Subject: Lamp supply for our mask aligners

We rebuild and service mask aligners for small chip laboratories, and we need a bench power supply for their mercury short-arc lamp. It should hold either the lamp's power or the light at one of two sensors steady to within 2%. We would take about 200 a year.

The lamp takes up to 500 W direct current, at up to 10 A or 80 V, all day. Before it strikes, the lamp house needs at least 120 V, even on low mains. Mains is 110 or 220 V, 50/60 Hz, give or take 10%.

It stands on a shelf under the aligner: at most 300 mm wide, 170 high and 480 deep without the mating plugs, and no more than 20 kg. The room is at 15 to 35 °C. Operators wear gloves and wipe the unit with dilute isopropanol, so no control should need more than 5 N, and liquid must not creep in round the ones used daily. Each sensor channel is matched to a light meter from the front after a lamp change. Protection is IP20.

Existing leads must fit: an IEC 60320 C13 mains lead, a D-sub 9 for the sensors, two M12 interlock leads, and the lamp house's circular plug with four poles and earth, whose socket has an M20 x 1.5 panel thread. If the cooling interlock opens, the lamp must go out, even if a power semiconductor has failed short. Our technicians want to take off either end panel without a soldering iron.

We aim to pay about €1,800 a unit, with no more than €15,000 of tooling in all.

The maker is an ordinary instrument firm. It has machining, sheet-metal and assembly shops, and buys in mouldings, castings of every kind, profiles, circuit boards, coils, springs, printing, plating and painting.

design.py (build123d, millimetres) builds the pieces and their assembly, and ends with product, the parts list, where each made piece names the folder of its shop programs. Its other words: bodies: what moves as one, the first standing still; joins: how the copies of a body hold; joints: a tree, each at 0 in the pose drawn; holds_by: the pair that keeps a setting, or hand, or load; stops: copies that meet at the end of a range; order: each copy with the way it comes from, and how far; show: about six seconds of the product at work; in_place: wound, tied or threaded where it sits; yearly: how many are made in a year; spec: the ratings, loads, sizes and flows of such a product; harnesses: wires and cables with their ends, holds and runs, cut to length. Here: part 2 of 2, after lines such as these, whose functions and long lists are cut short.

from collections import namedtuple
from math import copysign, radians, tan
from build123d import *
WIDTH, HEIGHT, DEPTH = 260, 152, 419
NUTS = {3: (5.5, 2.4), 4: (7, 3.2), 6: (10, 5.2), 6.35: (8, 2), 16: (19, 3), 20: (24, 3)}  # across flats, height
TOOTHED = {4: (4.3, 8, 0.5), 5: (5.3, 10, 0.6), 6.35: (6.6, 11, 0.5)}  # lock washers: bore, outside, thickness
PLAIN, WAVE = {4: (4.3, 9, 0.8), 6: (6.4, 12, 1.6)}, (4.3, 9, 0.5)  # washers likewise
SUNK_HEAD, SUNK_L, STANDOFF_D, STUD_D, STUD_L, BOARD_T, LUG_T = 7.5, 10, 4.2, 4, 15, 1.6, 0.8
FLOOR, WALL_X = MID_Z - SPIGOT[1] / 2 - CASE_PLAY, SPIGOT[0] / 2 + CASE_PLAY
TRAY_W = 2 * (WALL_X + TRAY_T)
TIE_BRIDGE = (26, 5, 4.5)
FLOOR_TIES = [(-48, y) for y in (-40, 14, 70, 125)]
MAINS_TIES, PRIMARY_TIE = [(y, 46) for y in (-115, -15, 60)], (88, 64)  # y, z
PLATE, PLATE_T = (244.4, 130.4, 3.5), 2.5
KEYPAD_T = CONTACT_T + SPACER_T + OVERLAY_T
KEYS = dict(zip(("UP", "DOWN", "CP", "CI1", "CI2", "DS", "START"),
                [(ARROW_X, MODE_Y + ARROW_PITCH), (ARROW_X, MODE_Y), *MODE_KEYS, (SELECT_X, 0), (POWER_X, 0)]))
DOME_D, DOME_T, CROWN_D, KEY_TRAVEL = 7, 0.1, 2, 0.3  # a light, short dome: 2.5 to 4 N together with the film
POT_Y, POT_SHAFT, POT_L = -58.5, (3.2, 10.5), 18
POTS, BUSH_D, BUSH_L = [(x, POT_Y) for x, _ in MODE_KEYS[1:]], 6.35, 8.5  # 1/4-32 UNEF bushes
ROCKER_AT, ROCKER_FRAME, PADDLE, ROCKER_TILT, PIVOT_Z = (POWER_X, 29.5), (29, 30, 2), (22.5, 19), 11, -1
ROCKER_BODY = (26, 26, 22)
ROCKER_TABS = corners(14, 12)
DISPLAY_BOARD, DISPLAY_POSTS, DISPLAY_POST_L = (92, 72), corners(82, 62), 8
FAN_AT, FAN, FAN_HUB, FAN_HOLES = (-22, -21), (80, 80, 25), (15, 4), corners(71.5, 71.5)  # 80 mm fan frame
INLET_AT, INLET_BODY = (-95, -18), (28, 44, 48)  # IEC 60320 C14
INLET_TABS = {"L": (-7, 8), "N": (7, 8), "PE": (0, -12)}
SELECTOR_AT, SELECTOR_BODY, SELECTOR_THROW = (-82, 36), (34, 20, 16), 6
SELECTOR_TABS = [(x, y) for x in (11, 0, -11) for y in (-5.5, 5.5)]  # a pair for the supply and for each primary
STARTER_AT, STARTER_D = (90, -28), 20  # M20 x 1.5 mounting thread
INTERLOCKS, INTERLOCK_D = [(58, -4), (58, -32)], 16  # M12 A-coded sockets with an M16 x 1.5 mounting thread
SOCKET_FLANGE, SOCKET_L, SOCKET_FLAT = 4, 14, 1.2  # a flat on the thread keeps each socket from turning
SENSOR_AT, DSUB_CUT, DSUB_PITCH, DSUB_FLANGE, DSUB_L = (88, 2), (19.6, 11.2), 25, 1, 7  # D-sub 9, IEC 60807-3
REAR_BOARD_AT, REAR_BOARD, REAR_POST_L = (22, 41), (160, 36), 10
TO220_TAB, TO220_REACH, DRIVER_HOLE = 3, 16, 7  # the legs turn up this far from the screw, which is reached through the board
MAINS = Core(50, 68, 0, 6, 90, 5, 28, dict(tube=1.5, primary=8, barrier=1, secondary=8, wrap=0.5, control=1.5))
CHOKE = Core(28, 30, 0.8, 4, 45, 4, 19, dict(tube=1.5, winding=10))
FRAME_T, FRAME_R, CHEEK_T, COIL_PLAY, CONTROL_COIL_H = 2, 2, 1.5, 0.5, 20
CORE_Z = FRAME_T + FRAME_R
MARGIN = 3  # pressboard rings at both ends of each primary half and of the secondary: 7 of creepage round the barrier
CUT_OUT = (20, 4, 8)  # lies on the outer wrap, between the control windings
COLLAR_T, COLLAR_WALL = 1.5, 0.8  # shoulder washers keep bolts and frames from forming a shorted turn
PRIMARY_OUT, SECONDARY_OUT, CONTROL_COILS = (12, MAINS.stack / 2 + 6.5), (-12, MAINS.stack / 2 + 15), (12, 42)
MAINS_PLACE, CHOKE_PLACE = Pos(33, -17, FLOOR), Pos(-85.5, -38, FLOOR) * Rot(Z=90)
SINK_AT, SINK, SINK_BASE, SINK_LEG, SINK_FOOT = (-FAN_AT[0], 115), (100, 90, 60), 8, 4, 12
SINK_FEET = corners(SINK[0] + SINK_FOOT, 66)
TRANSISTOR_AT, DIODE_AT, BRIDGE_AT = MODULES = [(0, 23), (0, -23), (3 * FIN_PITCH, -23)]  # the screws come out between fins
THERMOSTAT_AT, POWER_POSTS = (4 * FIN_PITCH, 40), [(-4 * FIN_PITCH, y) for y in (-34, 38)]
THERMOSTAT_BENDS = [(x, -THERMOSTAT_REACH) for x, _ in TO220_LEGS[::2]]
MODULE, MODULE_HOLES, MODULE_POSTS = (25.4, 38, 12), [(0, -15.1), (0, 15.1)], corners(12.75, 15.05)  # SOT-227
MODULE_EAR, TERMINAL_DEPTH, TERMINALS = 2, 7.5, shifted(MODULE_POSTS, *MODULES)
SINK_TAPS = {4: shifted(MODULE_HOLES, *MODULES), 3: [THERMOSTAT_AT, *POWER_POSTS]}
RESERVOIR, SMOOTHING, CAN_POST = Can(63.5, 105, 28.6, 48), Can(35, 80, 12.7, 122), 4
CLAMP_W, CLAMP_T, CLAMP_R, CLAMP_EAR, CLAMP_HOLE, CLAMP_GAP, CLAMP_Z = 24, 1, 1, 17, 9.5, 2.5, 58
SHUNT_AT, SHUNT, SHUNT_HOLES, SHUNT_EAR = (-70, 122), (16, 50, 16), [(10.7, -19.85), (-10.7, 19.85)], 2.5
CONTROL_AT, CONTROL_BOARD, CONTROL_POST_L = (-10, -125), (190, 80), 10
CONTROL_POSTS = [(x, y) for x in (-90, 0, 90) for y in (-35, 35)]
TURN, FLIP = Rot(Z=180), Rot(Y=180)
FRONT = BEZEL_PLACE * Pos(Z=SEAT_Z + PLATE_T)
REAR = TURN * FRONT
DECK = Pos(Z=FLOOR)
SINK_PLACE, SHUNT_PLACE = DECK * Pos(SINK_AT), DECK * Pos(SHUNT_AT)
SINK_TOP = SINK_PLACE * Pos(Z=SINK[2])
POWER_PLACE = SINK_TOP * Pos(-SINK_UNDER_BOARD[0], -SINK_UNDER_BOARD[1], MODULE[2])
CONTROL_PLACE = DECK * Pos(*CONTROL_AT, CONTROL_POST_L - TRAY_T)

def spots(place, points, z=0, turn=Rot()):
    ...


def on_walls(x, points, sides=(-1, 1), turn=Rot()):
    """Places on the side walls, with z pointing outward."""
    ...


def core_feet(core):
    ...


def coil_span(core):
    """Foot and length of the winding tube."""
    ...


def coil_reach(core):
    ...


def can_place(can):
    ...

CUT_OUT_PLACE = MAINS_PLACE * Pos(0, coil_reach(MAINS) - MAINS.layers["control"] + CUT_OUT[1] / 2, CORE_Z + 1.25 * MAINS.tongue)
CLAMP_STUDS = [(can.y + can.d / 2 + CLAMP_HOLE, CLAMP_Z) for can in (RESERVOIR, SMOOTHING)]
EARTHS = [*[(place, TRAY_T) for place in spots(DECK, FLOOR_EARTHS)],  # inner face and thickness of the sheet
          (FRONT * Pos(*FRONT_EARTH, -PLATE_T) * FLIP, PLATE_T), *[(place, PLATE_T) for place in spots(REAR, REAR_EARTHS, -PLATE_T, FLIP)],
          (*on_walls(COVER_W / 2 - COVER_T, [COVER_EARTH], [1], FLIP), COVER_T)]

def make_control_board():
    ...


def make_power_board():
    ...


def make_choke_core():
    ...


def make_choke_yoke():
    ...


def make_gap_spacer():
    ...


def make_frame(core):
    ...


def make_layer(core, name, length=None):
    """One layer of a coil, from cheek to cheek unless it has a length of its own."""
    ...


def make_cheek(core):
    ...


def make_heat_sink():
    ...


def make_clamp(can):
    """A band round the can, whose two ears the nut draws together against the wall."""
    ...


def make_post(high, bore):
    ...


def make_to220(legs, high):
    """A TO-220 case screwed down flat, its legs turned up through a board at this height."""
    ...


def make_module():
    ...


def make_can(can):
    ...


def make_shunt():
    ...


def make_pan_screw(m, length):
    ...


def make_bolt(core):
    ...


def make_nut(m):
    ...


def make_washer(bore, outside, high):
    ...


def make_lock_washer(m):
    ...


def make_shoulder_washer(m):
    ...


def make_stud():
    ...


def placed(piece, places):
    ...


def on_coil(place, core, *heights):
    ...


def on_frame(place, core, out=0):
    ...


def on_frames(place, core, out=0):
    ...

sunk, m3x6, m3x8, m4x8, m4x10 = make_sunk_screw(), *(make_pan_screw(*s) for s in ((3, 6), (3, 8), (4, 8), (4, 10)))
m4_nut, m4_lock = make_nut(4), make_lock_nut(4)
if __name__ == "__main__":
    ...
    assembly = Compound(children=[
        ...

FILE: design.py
        *placed(make_nut(6), on_frame(MAINS_PLACE * TURN, MAINS, COLLAR_T + PLAIN[6][2])),  # Transformer nut
        *placed(make_lock_washer(5), spots(MAINS_PLACE, core_feet(MAINS), FRAME_T)),  # Transformer washer
        *placed(make_pan_screw(5, 8), spots(MAINS_PLACE, core_feet(MAINS), FRAME_T + TOOTHED[5][2])),  # Transformer screw

        CHOKE_PLACE * make_choke_core(),  # Choke core-1
        CHOKE_PLACE * make_choke_yoke(),  # Choke yoke-1
        CHOKE_PLACE * Pos(Z=CORE_Z + 2 * CHOKE.tongue) * make_gap_spacer(),  # Gap spacer-1
        *placed(make_layer(CHOKE, "tube"), on_coil(CHOKE_PLACE, CHOKE, 0)),  # Choke tube
        *placed(make_cheek(CHOKE), on_coil(CHOKE_PLACE, CHOKE, 0, coil_span(CHOKE)[1] - CHEEK_T)),  # Choke cheek
        *placed(make_layer(CHOKE, "winding"), on_coil(CHOKE_PLACE, CHOKE, CHEEK_T)),  # Choke winding
        *placed(make_frame(CHOKE), [CHOKE_PLACE, CHOKE_PLACE * TURN]),  # Choke frame
        *placed(make_shoulder_washer(4), on_frames(CHOKE_PLACE, CHOKE)),  # Choke bush
        *placed(make_washer(*PLAIN[4]), on_frames(CHOKE_PLACE, CHOKE, COLLAR_T)),  # Choke bolt washer
        *placed(make_bolt(CHOKE), on_frame(CHOKE_PLACE, CHOKE, COLLAR_T + PLAIN[4][2])),  # Choke bolt
        *placed(m4_nut, on_frame(CHOKE_PLACE * TURN, CHOKE, COLLAR_T + PLAIN[4][2])),  # Choke nut
        *placed(make_lock_washer(4), spots(CHOKE_PLACE, core_feet(CHOKE), FRAME_T)),  # Choke washer
        *placed(m4x8, spots(CHOKE_PLACE, core_feet(CHOKE), FRAME_T + TOOTHED[4][2])),  # Choke screw

        SINK_PLACE * make_heat_sink(),  # Heat sink-1
        *placed(m4x10, spots(SINK_PLACE, SINK_FEET, SINK_LEG)),  # Sink screw
        SINK_TOP * Pos(TRANSISTOR_AT) * make_module(),  # Transistor-1
        SINK_TOP * Pos(DIODE_AT) * make_module(),  # Freewheel diode-1
        SINK_TOP * Pos(BRIDGE_AT) * make_module(),  # Bridge rectifier-1
        *placed(m4x10, spots(SINK_TOP, SINK_TAPS[4], MODULE_EAR)),  # Module screw
        SINK_TOP * Pos(THERMOSTAT_AT) * make_to220(THERMOSTAT_BENDS, MODULE[2]),  # Thermostat-1
        SINK_TOP * Pos(*THERMOSTAT_AT, TO220_TAB) * m3x8,  # Thermostat screw-1
        *placed(make_post(MODULE[2], 3), spots(SINK_TOP, POWER_POSTS)),  # Power board post
        POWER_PLACE * make_power_board(),  # Power board-1
        *placed(m3x6, spots(SINK_TOP, POWER_POSTS, MODULE[2] + BOARD_T)),  # Power board screw
        *placed(make_washer(*WAVE), spots(SINK_TOP, TERMINALS, MODULE[2] + BOARD_T)),  # Terminal washer
        *placed(m4x8, spots(SINK_TOP, TERMINALS, MODULE[2] + BOARD_T + WAVE[2])),  # Terminal screw
        can_place(RESERVOIR) * make_can(RESERVOIR),  # Reservoir capacitor-1
        can_place(SMOOTHING) * make_can(SMOOTHING),  # Output capacitor-1
        can_place(RESERVOIR) * Pos(Z=CLAMP_Z - FLOOR) * make_clamp(RESERVOIR),  # Reservoir clamp-1
        can_place(SMOOTHING) * Pos(Z=CLAMP_Z - FLOOR) * make_clamp(SMOOTHING),  # Output clamp-1
        *placed(make_stud(), on_walls(TRAY_W / 2, CLAMP_STUDS, [-1], FLIP)),  # Clamp stud
        *placed(m4_lock, on_walls(WALL_X - CLAMP_GAP - 2 * CLAMP_T, CLAMP_STUDS, [-1], FLIP)),  # Clamp nut
        SHUNT_PLACE * make_shunt(),  # Shunt-1
        *placed(m3x8, spots(SHUNT_PLACE, SHUNT_HOLES, SHUNT_EAR)),  # Shunt screw
        *placed(make_washer(3, STANDOFF_D, CONTROL_POST_L), spots(CONTROL_PLACE, CONTROL_POSTS, -CONTROL_POST_L)),  # Control standoff
        CONTROL_PLACE * make_control_board(),  # Control board-1
        *placed(m3x6, spots(CONTROL_PLACE, CONTROL_POSTS, BOARD_T)),  # Control screw
    ])


# ---------------------------------------------------------------- product
UP, DOWN, LEFT, RIGHT, FORE, AFT = [0, 0, 1], [0, 0, -1], [-1, 0, 0], [1, 0, 0], [0, -1, 0], [0, 1, 0]


def point(place, x=0, y=0, z=0):
    return [round(v, 2) for v in (place * Pos(x, y, z)).position]


def copies(name, last, first=1):
    return [f"{name}-{i}" for i in range(first, last + 1)]


def put(names, way, travel=30):
    return {"put": [names] if isinstance(names, str) else names, "from": way, "travel": travel}


def made(material, finish, *names):
    return {name: {"folder": name.lower().replace(" ", "_"), "material": material, "finish": finish} for name in names}


def bought(what, *names, **more):
    return {name: {"bought": what, **more} for name in names}


def thread(d, pitch, z0, z1, male=True, at=((0, 0),)):
    return [{"male": male, "d": d, "pitch": pitch, "from": [x, y, z0], "to": [x, y, z1]} for x, y in at]


def wound_part(name, layers, core_steps, heads, nuts):
    """The steps that build the transformer or the choke, and bolt it down."""
    steps = [{"put": [f"{name} tube-1"]},
             *[put(layer, UP, 80) if "cheek" in layer or "margin" in layer else {"put": [layer], "in_place": "wound"} for layer in layers],
             *core_steps, put(f"{name} frame-1", heads), put(f"{name} frame-2", nuts),
             *[put(copies(f"{name} {kind}", last, last - 3), way) for kind in ("bush", "bolt washer") for last, way in ((4, heads), (8, nuts))],
             put(copies(f"{name} bolt", 4), heads, 100), put(copies(f"{name} nut", 4), nuts)]
    return [{"group": name, "steps": steps}, put(f"@{name}", UP, 160),
            put(copies(f"{name} washer", 4), UP, 150), put(copies(f"{name} screw", 4), UP, 150)]


def varnished(name, layers):
    return [[a, b, "glue"] for a, b in {f"{name} tube-1": f"{name} core-1", **layers}.items()]


# ---------------------------------------------------------------- wiring
# Soldered ends are made before their panel, or the heat sink beside the shunt, goes in. Only plugs, push-ons, lugs and
# screw terminals part a panel from the chassis; they are connected from above once both panels are on.
FRONT_BUILT, REAR_BUILT, SHUNT_DOWN, CLOSED = "Bush nut-1", "Rear board screw-1", "Shunt screw-1", "Panel screw-1"
POWER, PORTS = "Power board-1", "Rear board-1"


def end(copy, by, place, spot, out, **more):
    return {"on": copy, "by": by, "at": point(place, *spot), "out": out, **more}


def blades(copy, place, z, out, **tabs):
    """Push-on terminals on the named blades of a unit."""
    middle = [sum(values) / len(tabs) for values in zip(*tabs.values())]
    return end(copy, "spade 6.3", place, (*middle, z), out, pins={name: point(place, *tab, z) for name, tab in tabs.items()})


def rear_blades(copy, spot, body, **tabs):
    return blades(copy, REAR * Pos(spot), -body[2] - 1, FORE, **tabs)


def selector_blades(n):
    return rear_blades("Voltage selector-1", SELECTOR_AT, SELECTOR_BODY, **{str(i + 1): SELECTOR_TABS[i] for i in (2 * n, 2 * n + 1)})


def wall_tie(y, z, off):
    return {"tie": "Tray-1", "at": [WALL_X - TIE_BRIDGE[2] - off, y, z], "along": FORE}


def cups(copy, spot, depth, pitch=2.8):
    return end(copy, "solder", REAR, (*spot, -depth), FORE, row=RIGHT, pitch=pitch)


def starter_cups(y):
    return cups("Starter socket-1", (STARTER_AT[0], STARTER_AT[1] + y), SOCKET_L, 6)


def can_lug(can, pole, out):
    copy = "Reservoir capacitor-1" if can is RESERVOIR else "Output capacitor-1"
    side = -pole if can is RESERVOIR else pole
    return end(copy, "ring M5", can_place(can), (0, side * can.pitch / 2, can.high + CAN_POST), out, row=UP)


def shunt_tag(side, reach):
    return end("Shunt-1", "solder", SHUNT_PLACE, (0, side * (SHUNT[1] / 2 + reach), SHUNT[2] / 2 + 1), UP)


def earth_lug(n, out, **more):
    place = EARTHS[n - 1][0]
    return end(f"Earth stud-{n}", "ring M4", place, (0, 0, NUTS[4][1]), out, row=[round(v) for v in place.z_axis.direction], **more)


def coil_leads(copy, slot, out):
    """Sleeved leads, threaded through margin and cheek before they get their terminals."""
    foot, length = coil_span(MAINS)
    return end(copy, "lead", MAINS_PLACE, (*slot, foot + (length - CHEEK_T - MARGIN if out is UP else CHEEK_T + MARGIN)), out,
               row=RIGHT, pitch=5)


def choke_lead(z):
    return end("Choke winding-1", "lead", CHOKE_PLACE, (8, -coil_reach(CHOKE), z), [1, 1, 0])


def plug(ref, board="Control board-1", **more):
    return {"board": board, "ref": ref, **more}


def harness(name, ends, runs, after=CLOSED, **more):
    return {"name": name, "after": after, "ends": ends, "runs": runs, **more}


def branches(start, **lengths):
    return [[start, length, finish] for finish, length in lengths.items()]


def bond(name, start, finish, *way, **more):
    """A protective earth wire between two terminals."""
    a, b = (f"{side}.{next(iter(terminal.get('pins', [1])))}" for side, terminal in (("a", start), ("b", finish)))
    return harness(name, {"a": start, "b": finish}, [["a", *way, "b"]], wires=[["PE", a, b, EARTH_WIRE, 0]], **more)


def pair(name, block, amps, *leads, after=CLOSED):
    """The two wires of a terminal block on the power board, each given as net and colour, far end, and way."""
    wiring = harness(name, {"block": plug(block, POWER, after=CLOSED)}, [], after, wires=[])
    for pin, (wire, finish, length, *way) in enumerate(leads, 1):
        net, colour = wire.split()
        wiring["ends"][colour] = finish
        wiring["runs"].append([colour, length, *way, "block"])
        wiring["wires"].append([net, f"block.{pin}", f"{colour}.1", f"AWG16 {colour}", amps])
    return wiring


def signals(start, first, finish, *wires):
    """Fine wires, given as net and colour, from consecutive pins of a plug to a unit."""
    return [[net, f"{start}.{first + i}", f"{finish}.{i + 1}", f"AWG24 {colour}", 0.1] for i, (net, colour) in enumerate(map(str.split, wires))]


def cores(nets, colours, amps):
    return [[net, str(pin), str(pin), colour, amps] for pin, (net, colour) in enumerate(zip(nets.split(), colours.split()), 1)]


RIBBON_NETS, SENSOR_NETS = "+5V +5V GND MOSI GND SCK GND LOAD GND GND", "PD1 GND PD2 GND GND"
DRIVE_NETS, PORT_NETS = "VDIV GND OPTO +15V DROP SAFE COOLING", "+24V GND INHIBIT COOLING STARTER +15V GND VCC"
EARTH_WIRE = "AWG16 green-yellow"
harnesses = [  # currents are those at 500 W on a 110 V supply that is 10% low
    harness("Mains", {
        "inlet": rear_blades("Mains inlet-1", INLET_AT, INLET_BODY, L=INLET_TABS["L"], N=INLET_TABS["N"]),
        "switch": blades("Power switch-1", FRONT * Pos(ROCKER_AT), -ROCKER_BODY[2] - 1, AFT, **dict(zip(("N", "N1", "L", "L1"), ROCKER_TABS))),
        "cutout": end("Thermal cut-out-1", "lead", CUT_OUT_PLACE, (CUT_OUT[0] / 2, 0, 0), RIGHT, row=UP, pitch=3),
        "limiter": plug("J6", PORTS), "selector": selector_blades(0)},
        [["inlet", 92, "w2", 76, "w1", 101, "w0", 98, "switch"], ["rear", 120, "w2"], ["cutout", 95, "w2"], *branches("rear", selector=50, limiter=78)],
        holds={**{f"w{i}": wall_tie(*at, 4.2) for i, at in enumerate(MAINS_TIES)}, "rear": {"at": [86, 128, 108], "along": [0, 1, 1]}},
        wires=[["L", "inlet.L", "switch.L", "AWG16 brown", 8.6], ["N", "inlet.N", "switch.N", "AWG16 blue", 8.6],
               ["L1", "switch.L1", "limiter.1", "AWG16 brown", 8.6], ["L2", "limiter.2", "cutout.1", "AWG16 brown", 8.6],
               ["L3", "cutout.2", "selector.1", "AWG16 brown", 8.6], ["N1", "switch.N1", "selector.2", "AWG16 blue", 8.6]]),
    *[harness(f"Primary {n}", {"coil": coil_leads(f"Primary winding-{n}", PRIMARY_OUT, out), "selector": selector_blades(n)},
              [["coil", before, "tie", behind, "selector"]], holds={"tie": wall_tie(PRIMARY_TIE[0] + 4 * out[2], PRIMARY_TIE[1] + 3 * out[2], 2.8)},
              wires=[[f"START{n}", "coil.1", f"selector.{2 * n + 1}", f"AWG18 {start}", 4.3],
                     [f"END{n}", "coil.2", f"selector.{2 * n + 2}", f"AWG18 {finish}", 4.3]])
      for n, out, start, finish, before, behind in ((1, DOWN, "black", "grey", 118, 118), (2, UP, "violet", "white", 138, 108))],
    bond("Earth", rear_blades("Mains inlet-1", INLET_AT, INLET_BODY, PE=INLET_TABS["PE"]), earth_lug(1, AFT), 60),
    bond("Front bond", earth_lug(2, FORE, after=CLOSED), earth_lug(6, RIGHT), 80, after=FRONT_BUILT),
    bond("Rear bond", earth_lug(3, AFT, after=CLOSED), earth_lug(7, RIGHT), 56, after=REAR_BUILT),
    bond("Lamp house bond", starter_cups(-5), earth_lug(8, LEFT), 48, after=REAR_BUILT),
    # Long enough for the cover to stand beside the case; the slack folds over the control board, clear of all power terminals
    bond("Cover bond", earth_lug(4, FORE), earth_lug(9, AFT), 330, [70, -128, 60], [0, -120, 85], [60, -100, 115], [115, -110, 100]),
    # The one point at which the lamp and control circuits are earthed
    harness("Circuit bond", {"minus": can_lug(RESERVOIR, -1, AFT), "earth": earth_lug(5, LEFT)}, [["minus", 138, "earth"]],
            wires=[["BUS->PE", "minus.1", "earth.1", EARTH_WIRE, 0]]),
    harness("Secondary", {"coil": coil_leads("Secondary winding-1", SECONDARY_OUT, UP), "board": plug("J2", POWER)}, [["coil", 95, [28, 38, 128], [44, 44, 112], "board"]],
            wires=[[f"SEC{i}", f"coil.{i}", f"board.{i}", "AWG16 yellow", 8.8] for i in (1, 2)]),
    pair("Reservoir", "J3", 10, ("BUS- black", can_lug(RESERVOIR, -1, RIGHT), 85), ("BUS+ red", can_lug(RESERVOIR, 1, RIGHT), 75)),
    pair("Choke", "J4", 10, ("LAMP+ red", choke_lead(38), 172, [-52, 45, 50], [-70, 92, 65]), ("SOURCE orange", choke_lead(52), 158, [-52, 45, 62], [-66, 82, 72])),
    # The output capacitor returns to the lamp's side of the shunt, so that the modulator regulates and limits the choke's current
    pair("Output capacitor", "J5", 1, ("LAMP+ red", can_lug(SMOOTHING, 1, RIGHT), 50), ("SURGE white", can_lug(SMOOTHING, -1, RIGHT), 46)),
    pair("Shunt", "J7", 10, ("BUS- black", shunt_tag(-1, 9), 120), ("SHUNT blue", shunt_tag(1, 9), 90), after=SHUNT_DOWN),
    harness("Lamp", {"socket": starter_cups(5), "board": plug("J6", POWER, after=CLOSED)}, [["socket", 90, "board"]], REAR_BUILT,
            wires=[["SHUNT", "board.1", "socket.1", "AWG16 blue", 10], ["LAMP+", "board.2", "socket.2", "AWG16 red", 10]]),
    harness("Control supply", {"plug": plug("J1"), **{
        f"coil{i}": end(f"Control winding-{i}", "lead", place, (15, -coil_reach(MAINS), CONTROL_COIL_H / 2), FORE, row=RIGHT, pitch=3)
        for i, place in enumerate(on_coil(MAINS_PLACE, MAINS, *CONTROL_COILS), 1)}}, [["coil1", 42, "plug"], ["coil2", 74, "plug"]],
        wires=[["AC1", "coil1.1", "plug.1", "AWG22 violet", 0.6], ["GND", "coil1.2", "plug.2", "AWG22 black", 0.6],
               ["GND", "coil2.1", "plug.3", "AWG22 black", 0.6], ["AC2", "coil2.2", "plug.4", "AWG22 violet", 0.6]]),
    harness("Control loom", {
        **{name: plug(*socket, after=CLOSED) for name, *socket in (
            ("drive", "J3"), ("sense", "J4"), ("services", "J5"), ("light", "J6"),
            ("power", "J1", POWER), ("ports", "J1", PORTS), ("sensor", "J2", PORTS))},
        "split": {"by": "strip", "at": [-57, 108, 34], "along": AFT}, "high": shunt_tag(1, 4), "low": shunt_tag(-1, 4)},
        [["front", 60, "f0"], {"via": ["f0", 54, "f1", 57, "f2", 56, "f3", 95, "rear"], "cover": "tape"},
         *branches("front", drive=30, sense=43, services=33, light=56), ["f2", 45, "split"], *branches("split", high=55, low=29),
         *branches("rear", power=58, ports=58, sensor=82)], SHUNT_DOWN,
        holds={**{f"f{i}": {"tie": "Tray-1", "at": point(DECK, x, y, TIE_BRIDGE[2] + 4.8), "along": AFT} for i, (x, y) in enumerate(FLOOR_TIES)},
               "front": {"at": [-48, -83, 50], "along": AFT}, "rear": {"at": [-42, 170, 88], "along": UP}},
        wires=[*signals("drive", 1, "power", *[f"{net} white" for net in DRIVE_NETS.split()]),
               *signals("services", 1, "ports", *[f"{net} grey" for net in PORT_NETS.split()]),
               *signals("split", 1, "high", "SHUNT blue"), *signals("split", 2, "low", "GND black")],
        cables=[{"kind": "2x0.14 twisted pair cable", "d": 3, "from": "sense", "to": "split", "cores": cores("SHUNT GND", "blue black", 0.001)},
                {"kind": "4x0.14 screened cable", "d": 3.2, "from": "light", "to": "sensor",
                 "cores": cores(SENSOR_NETS, "white brown green yellow screen", 0.001)}]),
    harness("Ports", {"plug": plug("J4", PORTS), "inhibit": cups("Interlock socket-1", INTERLOCKS[0], SOCKET_L),
                      "cooling": cups("Interlock socket-2", INTERLOCKS[1], SOCKET_L), "starter": starter_cups(0)},
            branches("plug", inhibit=50, cooling=80, starter=85), REAR_BUILT,
            wires=[*signals("plug", 1, "inhibit", "LOOP red", "INHIBIT white"), *signals("plug", 3, "cooling", "LOOP red", "COOLING grey"),
                   *signals("plug", 5, "starter", "STARTER violet", "GND black")]),
    harness("Sensor", {"plug": plug("J3", PORTS), "socket": cups("Sensor socket-1", SENSOR_AT, DSUB_L)}, [["plug", 55, "socket"]], REAR_BUILT,
            wires=signals("plug", 1, "socket", "IN1 white", "GND brown", "IN2 green", "GND yellow", "GND black")),
    harness("Fan", {"plug": plug("J5", PORTS), "fan": end("Fan-1", "lead", REAR * Pos(FAN_AT), (FAN[0] / 2, 20, -20), LEFT, row=UP, pitch=2)},
            [["plug", 48, "fan"]], REAR_BUILT, wires=signals("plug", 1, "fan", "+24V red", "GND black")),
    harness("Display", {"a": plug("J8", exit=FORE), "b": plug("J1", "Display board-1", exit=DOWN)}, [["a", 40, "b"]],
            cables=[{"kind": "ribbon 10-way", "from": "a", "to": "b", "cores": cores(RIBBON_NETS, "grey " * 10, 0.1)}]),
    harness("Keypad", {"a": plug("J7"), "b": plug("J1", "Contact board-1", out=AFT)}, [["a", 42, "b"]],
            wires=signals("a", 1, "b", *[f"{key} grey" for key in KEYS], "GND black")),
    harness("Calibration", {"plug": plug("J9", after=CLOSED), **{
        f"pot{i}": end(f"Potentiometer-{i}", "solder", FRONT, (*pot, -PLATE_T - POT_L - 3), [0, 1, 0.5], row=RIGHT, pitch=2.54)
        for i, pot in enumerate(POTS, 1)}}, branches("plug", pot1=54, pot2=38), FRONT_BUILT,
        wires=[wire for i in (1, 2) for wire in signals("plug", 3 * i - 2, f"pot{i}", "VCC red", f"CAL{i} white", "GND black")]),
]

# ---------------------------------------------------------------- pieces, joins and order
MAINS_LAYERS = {layer: under for under, layers in (  # each layer in turn, and what it lies on
    ("Transformer tube-1", ["Transformer cheek-1", *copies("Primary margin", 3), *copies("Primary winding", 2)]),
    ("Primary winding-1", ["Barrier-1"]), ("Barrier-1", [*copies("Secondary margin", 2), "Secondary winding-1"]),
    ("Secondary winding-1", ["Outer wrap-1"]), ("Outer wrap-1", copies("Control winding", 2)),
    ("Transformer tube-1", ["Transformer cheek-2"])) for layer in layers}
CHOKE_LAYERS = dict.fromkeys([*copies("Choke cheek", 2), "Choke winding-1"], "Choke tube-1")
FLOOR_FITTINGS = copies("Floor nut M3", 2) + copies("Floor nut M4", 8) + copies("Floor nut M5", 4)
REAR_FITTINGS = [*copies("Earth stud", 8, 7), "Regulator nut-1", *copies("Rear standoff", 6)]
BLACK, NICKEL = "black plastic", "nickel"

product = {
    "name": "Mask aligner lamp power supply",
    "yearly": 200,
    "pieces": {
        **made("aluminium A356", "#2b2d36 paint", "Bezel"),
        **made("aluminium 5052-H32", "#f3f1ea paint", "Cover", "Tray"),
        **made("aluminium 5052-H32", "black anodised aluminium", "Front plate", "Rear plate"),
        **made("PET", "#1d2029 plastic", "Overlay"),
        **made("polyester film", "white plastic", "Key spacer"),
        **made("polyester film", "clear red", "Red filter"),
        **made("FR4", "green plastic", "Contact board", "Display board", "Control board", "Power board", "Rear board"),
        **made("electrical steel M400-50A", "steel", "Transformer core"),
        **made("electrical steel NO20", "steel", "Choke core", "Choke yoke"),
        **made("insulation winding", "#d9c48a plastic", "Transformer tube", "Choke tube", "Barrier", "Outer wrap"),
        **made("pressboard", "#b99a5b plastic", "Transformer cheek", "Choke cheek", "Gap spacer", "Primary margin", "Secondary margin"),
        **made("copper winding", "copper", "Primary winding", "Secondary winding", "Control winding", "Choke winding"),
        **made("steel DC01", "zinc steel", "Transformer frame", "Reservoir clamp", "Output clamp"),
        **made("aluminium 5052-H32", "aluminium", "Choke frame"),
        **made("aluminium 6063-T6", "black anodised aluminium", "Heat sink"),
        **bought("two-pole rocker switch 250 V 16 A, snap-in", "Power switch", "Rocker", finish=BLACK, grams=8),
        **bought("silicone boot for the rocker switch, with flange, marked I and O", "Power boot", finish="black rubber", material="rubber", grams=1.5),
        **bought("ten-turn panel potentiometer 10k", "Potentiometer", finish=NICKEL, grams=8, threads=thread(BUSH_D, 0.794, 0, BUSH_L)),
        **bought("ten-turn panel potentiometer 10k", "Calibration shaft", finish=NICKEL, grams=0.6),
        **bought("internal tooth lock washer 1/4", "Lock washer", finish=NICKEL, grams=0.2),
        **bought("panel nut 1/4-32", "Bush nut", finish=NICKEL, grams=0.4, threads=thread(BUSH_D, 0.794, 0, 2, False)),
        **bought("snap dome switch 7 mm with actuator, 1 N", "Snap dome", "Dome crown", material="stainless spring steel 301"),
        **bought("seven-segment LED digit, red, common cathode", "LED digit", finish="#b0243c plastic", inside="#ff6a70 plastic", grams=2),
        **bought("LED lamp, 3 mm, red", "LED", finish="red plastic", grams=0.2),
        **bought("fan 80 x 25, 24 V 2 W", "Fan", "Fan rotor", finish=BLACK, grams=40),
        **bought("IEC 60320 C14 inlet 250 V 10 A with line filter and two 5 x 20 fuses (T5A at 220 V, T10A at 110 V), snap-in",
                 "Mains inlet", finish=BLACK, grams=85),
        **bought("series-parallel voltage selector 110/220 V 10 A, six blades, snap-in", "Voltage selector", "Selector slide", finish=BLACK, material="PA6 V0"),
        **bought("circular panel socket, 4 poles and earth, 250 V 16 A", "Starter socket", finish=BLACK, grams=18, threads=thread(STARTER_D, 1.5, 0, -SOCKET_L)),
        **bought("lock nut M20 x 1.5", "Starter nut", finish=NICKEL, grams=5, threads=thread(STARTER_D, 1.5, 0, 3, False)),
        **bought("M12 panel socket, 4 poles", "Interlock socket", finish=NICKEL, grams=14,
                 threads=thread(INTERLOCK_D, 1.5, 0, -SOCKET_L) + thread(12, 1, SOCKET_FLANGE, -4, False)),
        **bought("lock nut M16 x 1.5", "Interlock nut", finish=NICKEL, grams=3, threads=thread(INTERLOCK_D, 1.5, 0, 3, False)),
        **bought("M12 jumper plug", "Jumper plug", finish=BLACK, grams=4, threads=thread(12, 1, 0, -6.5)),
        **bought("D-sub 9 socket, solder cups", "Sensor socket", finish=NICKEL, grams=7),
        **bought("D-sub jack post M3", "Jack post", finish=NICKEL, grams=1, threads=thread(3, 0.5, 0, -8)),
        **bought("regulator 7805, 5 V, insulated TO-220", "Regulator", finish=BLACK, grams=2),
        **{name: {"bought": f"{what}, SOT-227", "finish": BLACK, "grams": 30,
                  "threads": thread(4, 0.7, MODULE[2], MODULE[2] - TERMINAL_DEPTH, False, MODULE_POSTS)}
           for name, what in (("Transistor", "MOSFET 300 V 70 A"), ("Freewheel diode", "fast diode 400 V 60 A"),
                              ("Bridge rectifier", "bridge rectifier 800 V 40 A"))},
        **bought("bimetal thermostat, opens at 85 C, 48 V 0.5 A, TO-220", "Thermostat", finish=BLACK, grams=2),
        **bought("bimetal thermal cut-out, opens at 110 C, 250 V 10 A, sleeved, with leads", "Thermal cut-out", finish="white plastic", grams=4),
        **bought(f"hexagon spacer M3 x {MODULE[2]}, male and female", "Power board post", finish=NICKEL, material="brass C360",
                 threads=thread(3, 0.5, 0, -8) + thread(3, 0.5, MODULE[2], MODULE[2] - 8, False)),
        **bought("electrolytic capacitor 2400 uF 250 V, 11 A ripple at 85 C, sleeved, screw terminals", "Reservoir capacitor",
                 finish="#27468c plastic", grams=400),
        **bought("electrolytic capacitor 640 uF 200 V, sleeved, screw terminals", "Output capacitor", finish="#27468c plastic", grams=100),
        **bought("aluminium-housed resistor 0.1 ohm, 50 W class", "Shunt", finish="brass", grams=30),
        **bought("insulating shoulder washer M6", "Transformer bush", finish="brown plastic", material="phenolic laminate"),
        **bought("insulating shoulder washer M4", "Choke bush", finish="brown plastic", material="phenolic laminate"),
        **bought("DIN 6797 J toothed lock washer M5", "Transformer washer", finish="zinc steel", material="spring steel"),
        **bought("DIN 6797 J toothed lock washer M4", "Choke washer", finish="zinc steel", material="spring steel"),
        **bought("rubber foot 22 x 7.5 with steel washer", "Foot", finish="black rubber", material="rubber", grams=4),
        **bought("DIN 965 M4x10 countersunk screw, cross recess", "Panel screw", "Bezel screw", finish="blackened steel",
                 material="steel", grams=1, threads=thread(4, 0.7, -2, -SUNK_L)),
        **bought("ISO7045 M3x6", "Display screw", "Control screw", "Power board screw", "Rear board screw"),
        **bought("ISO7045 M3x8", "Shunt screw", "Thermostat screw", "Regulator screw"),
        **bought("ISO7045 M4x8", "Cover screw", "Choke screw", "Terminal screw"), **bought("ISO7045 M4x35", "Fan screw"),
        **bought("ISO7045 M4x10", "Foot screw", "Sink screw", "Module screw"),
        **bought("ISO7045 M5x8", "Transformer screw"), **bought("DIN137 M4", "Terminal washer"),
        **bought("ISO7089 M6", "Transformer bolt washer"), **bought("ISO7089 M4", "Choke bolt washer"),
        **bought(f"ISO4762 M6x{MAINS.bolt_l}", "Transformer bolt"), **bought(f"ISO4762 M4x{CHOKE.bolt_l}", "Choke bolt"),
        **bought("ISO4032 M4", "Earth nut", "Choke nut"), **bought("ISO4032 M6", "Transformer nut"),
        **bought("ISO10511 M3", "Jack nut"), **bought("ISO10511 M4", "Lug nut", "Fan nut", "Clamp nut"),
        **bought("CLINCH M3", "Floor nut M3", "Regulator nut"),
        **bought("CLINCH M4", "Floor nut M4", "Wall nut", "Foot nut"), **bought("CLINCH M5", "Floor nut M5"),
        **bought(f"STUD M{STUD_D}x{STUD_L}", "Earth stud", "Clamp stud"),
        **bought(f"STANDOFF M3x{DISPLAY_POST_L}", "Display standoff"), **bought(f"STANDOFF M3x{CONTROL_POST_L}", "Control standoff"),
        **bought(f"STANDOFF M3x{REAR_POST_L}", "Rear standoff"),
    },
    "bodies": {"case": ["Tray-1"], "rocker": ["Rocker-1"], "shaft 1": ["Calibration shaft-1"], "shaft 2": ["Calibration shaft-2"],
               "rotor": ["Fan rotor-1"], "slide": ["Selector slide-1"],
               **{f"{key} key": [f"Dome crown-{i}"] for i, key in enumerate(KEYS, 1)}},
    "joins": [
        *[[name, "Tray-1", "press"] for name in FLOOR_FITTINGS + copies("Wall nut", 6) + copies("Control standoff", 6)
          + copies("Foot nut", 4) + copies("Clamp stud", 2) + copies("Earth stud", 5)],
        *[[name, "Front plate-1", "press"] for name in copies("Display standoff", 4) + ["Earth stud-6"]],
        *[[name, "Rear plate-1", "press"] for name in REAR_FITTINGS], ["Earth stud-9", "Cover-1", "press"],
        *[[name, "Display board-1", "solder"] for name in copies("LED digit", 4) + copies("LED", 7)],
        ["Regulator-1", "Rear board-1", "solder"], ["Thermostat-1", "Power board-1", "solder"],
        ["Contact board-1", "Front plate-1", "glue"], ["Key spacer-1", "Contact board-1", "glue"],
        ["Overlay-1", "Key spacer-1", "glue"], ["Red filter-1", "Overlay-1", "glue"],
        ["Power boot-1", "Front plate-1", "glue"],
        ["Power switch-1", "Front plate-1", "snap"], ["Mains inlet-1", "Rear plate-1", "snap"],
        ["Voltage selector-1", "Rear plate-1", "snap"],
        ["Reservoir clamp-1", "Reservoir capacitor-1", "clamp"], ["Output clamp-1", "Output capacitor-1", "clamp"],
        *varnished("Transformer", MAINS_LAYERS), ["Thermal cut-out-1", "Outer wrap-1", "glue"],
        *varnished("Choke", CHOKE_LAYERS), ["Gap spacer-1", "Choke core-1", "glue"],
    ],
    "joints": [
        {"name": "power", "type": "hinge", "on": "case", "moves": "rocker", "at": point(FRONT, *ROCKER_AT, PIVOT_Z),
         "axis": LEFT, "range": [0, 2 * ROCKER_TILT], "holds_by": ["Rocker-1", "Power switch-1"]},
        *[{"name": f"calibrate {i}", "type": "hinge", "on": "case", "moves": f"shaft {i}", "at": point(FRONT, *pot), "axis": AFT,
           "range": [-1800, 1800], "holds_by": [f"Calibration shaft-{i}", f"Potentiometer-{i}"]} for i, pot in enumerate(POTS, 1)],
        {"name": "fan", "type": "hinge", "on": "case", "moves": "rotor", "at": point(REAR, *FAN_AT, -FAN[2] / 2), "axis": AFT},
        {"name": "voltage", "type": "slide", "on": "case", "moves": "slide", "at": point(REAR, *SELECTOR_AT), "axis": RIGHT,
         "range": [0, SELECTOR_THROW], "holds_by": ["Selector slide-1", "Voltage selector-1"]},
        *[{"name": key, "type": "slide", "on": "case", "moves": f"{key} key", "at": point(FRONT, *spot, KEYPAD_T), "axis": AFT,
           "range": [0, KEY_TRAVEL]} for key, spot in KEYS.items()],
    ],
    "stops": [{"joint": key, "at": KEY_TRAVEL, "between": [f"Dome crown-{i}", "Contact board-1"]} for i, key in enumerate(KEYS, 1)],
    "harnesses": harnesses,
    "order": [
        {"put": ["Tray-1"]},
        put(FLOOR_FITTINGS + copies("Control standoff", 6) + copies("Earth stud", 5), DOWN), put(copies("Foot nut", 4), UP),
        put(copies("Wall nut", 3), RIGHT), put(copies("Wall nut", 6, 4) + copies("Clamp stud", 2), LEFT),
        put(copies("Foot", 4), DOWN), put(copies("Foot screw", 4), DOWN), put(copies("Earth nut", 5), UP),
        put(["Reservoir clamp-1", "Output clamp-1"], RIGHT), put(["Reservoir capacitor-1", "Output capacitor-1"], UP, 100),
        put(copies("Clamp nut", 2), RIGHT),
        put("Shunt-1", UP, 120), put(copies("Shunt screw", 2), UP),
        *wound_part("Choke", CHOKE_LAYERS, [put("Choke core-1", DOWN, 60), put("Gap spacer-1", UP), put("Choke yoke-1", UP)], RIGHT, LEFT),
        *wound_part("Transformer", MAINS_LAYERS, [put("Thermal cut-out-1", AFT), {"put": ["Transformer core-1"], "in_place": "laced"}], FORE, AFT),
        {"group": "sink", "steps": [
            {"put": ["Heat sink-1"]}, put(["Transistor-1", "Freewheel diode-1", "Bridge rectifier-1", "Thermostat-1"], UP),
            put(copies("Module screw", 6) + copies("Power board post", 2) + ["Thermostat screw-1"], UP)]},
        put("@sink", UP, 150), put(copies("Sink screw", 4), UP), put("Power board-1", UP, 80),
        put(copies("Terminal washer", 12), UP), put(copies("Terminal screw", 12) + copies("Power board screw", 2), UP),
        put("Control board-1", UP, 150), put(copies("Control screw", 6), UP),
        put("Bezel-1", FORE), put("Bezel-2", AFT), put(copies("Bezel screw", 4), LEFT), put(copies("Bezel screw", 8, 5), RIGHT),
        {"group": "rear", "steps": [
            {"put": ["Rear plate-1"]}, put(REAR_FITTINGS, AFT), put(copies("Earth nut", 8, 7), FORE),
            put(["Fan-1", "Fan rotor-1"], FORE), put("Regulator-1", FORE),
            put(["Voltage selector-1", "Selector slide-1"], AFT),
            put(["Mains inlet-1", "Starter socket-1", "Sensor socket-1", *copies("Interlock socket", 2)], AFT, 70),
            put(copies("Fan screw", 4) + copies("Jack post", 2) + copies("Jumper plug", 2), AFT, 40),
            put(copies("Fan nut", 4) + copies("Interlock nut", 2) + copies("Jack nut", 2) + ["Starter nut-1", "Regulator screw-1"], FORE),
            put("Rear board-1", FORE), put(copies("Rear board screw", 6), FORE), put(copies("Lug nut", 8, 7), FORE)]},
        put("@rear", AFT, 90), put(copies("Panel screw", 8, 5), AFT),
        {"group": "front", "steps": [
            {"put": ["Front plate-1"]}, put(copies("Display standoff", 4) + ["Earth stud-6"], FORE), put("Earth nut-6", AFT),
            put("Contact board-1", FORE), put("Key spacer-1", FORE),
            *[put([f"Snap dome-{i}", f"Dome crown-{i}"], FORE) for i in range(1, 8)],
            put("Red filter-1", FORE), put("Overlay-1", FORE),
            {"group": "display", "steps": [{"put": ["Display board-1"]}, put(copies("LED digit", 4) + copies("LED", 7), FORE)]},
            put("@display", AFT), put(copies("Display screw", 4), AFT), put(["Power switch-1", "Rocker-1"], FORE, 40),
            put("Power boot-1", FORE),
            *[put([f"Potentiometer-{i}", f"Calibration shaft-{i}"], AFT) for i in (1, 2)],
            put(copies("Lock washer", 2), FORE), put(copies("Bush nut", 2), FORE), put("Lug nut-6", AFT)]},
        put("@front", FORE, 60), put(copies("Panel screw", 4), FORE),
        put(copies("Lug nut", 5), UP, 12),
        {"group": "cover", "steps": [{"put": ["Cover-1"]}, put("Earth stud-9", RIGHT), put("Earth nut-9", LEFT), put("Lug nut-9", LEFT)]},
        put("@cover", UP, 150), put(copies("Cover screw", 3), LEFT), put(copies("Cover screw", 6, 4), RIGHT),
    ],
    "show": [{"move": {"power": 2 * ROCKER_TILT}, "seconds": 0.7}, {"light": True, "seconds": 1},
             *[{"move": {key: depth}, "seconds": 0.25} for key in ("START", "CI1") for depth in (KEY_TRAVEL, 0)],
             {"move": {"calibrate 1": 360, "fan": 1440}, "seconds": 1.5, "steady": True},
             {"move": {"calibrate 2": -360, "fan": 2880}, "seconds": 1.5, "steady": True}],
    "spec": {"size": [WIDTH, DEPTH, HEIGHT], "grams": 17500, "volts": 220, "watts": 610, "ip": 20, "range_c": [15, 35],
             "mates": [[copy, name, point(REAR, *spot), AFT] for copy, name, spot in (
                 ("Mains inlet-1", "IEC 60320 C14", INLET_AT), ("Sensor socket-1", "D-sub 9", SENSOR_AT),
                 ("Interlock socket-1", "M12x1", INTERLOCKS[0]), ("Interlock socket-2", "M12x1", INTERLOCKS[1]),
                 ("Starter socket-1", "circular socket, 4 poles and earth", STARTER_AT))]},
}
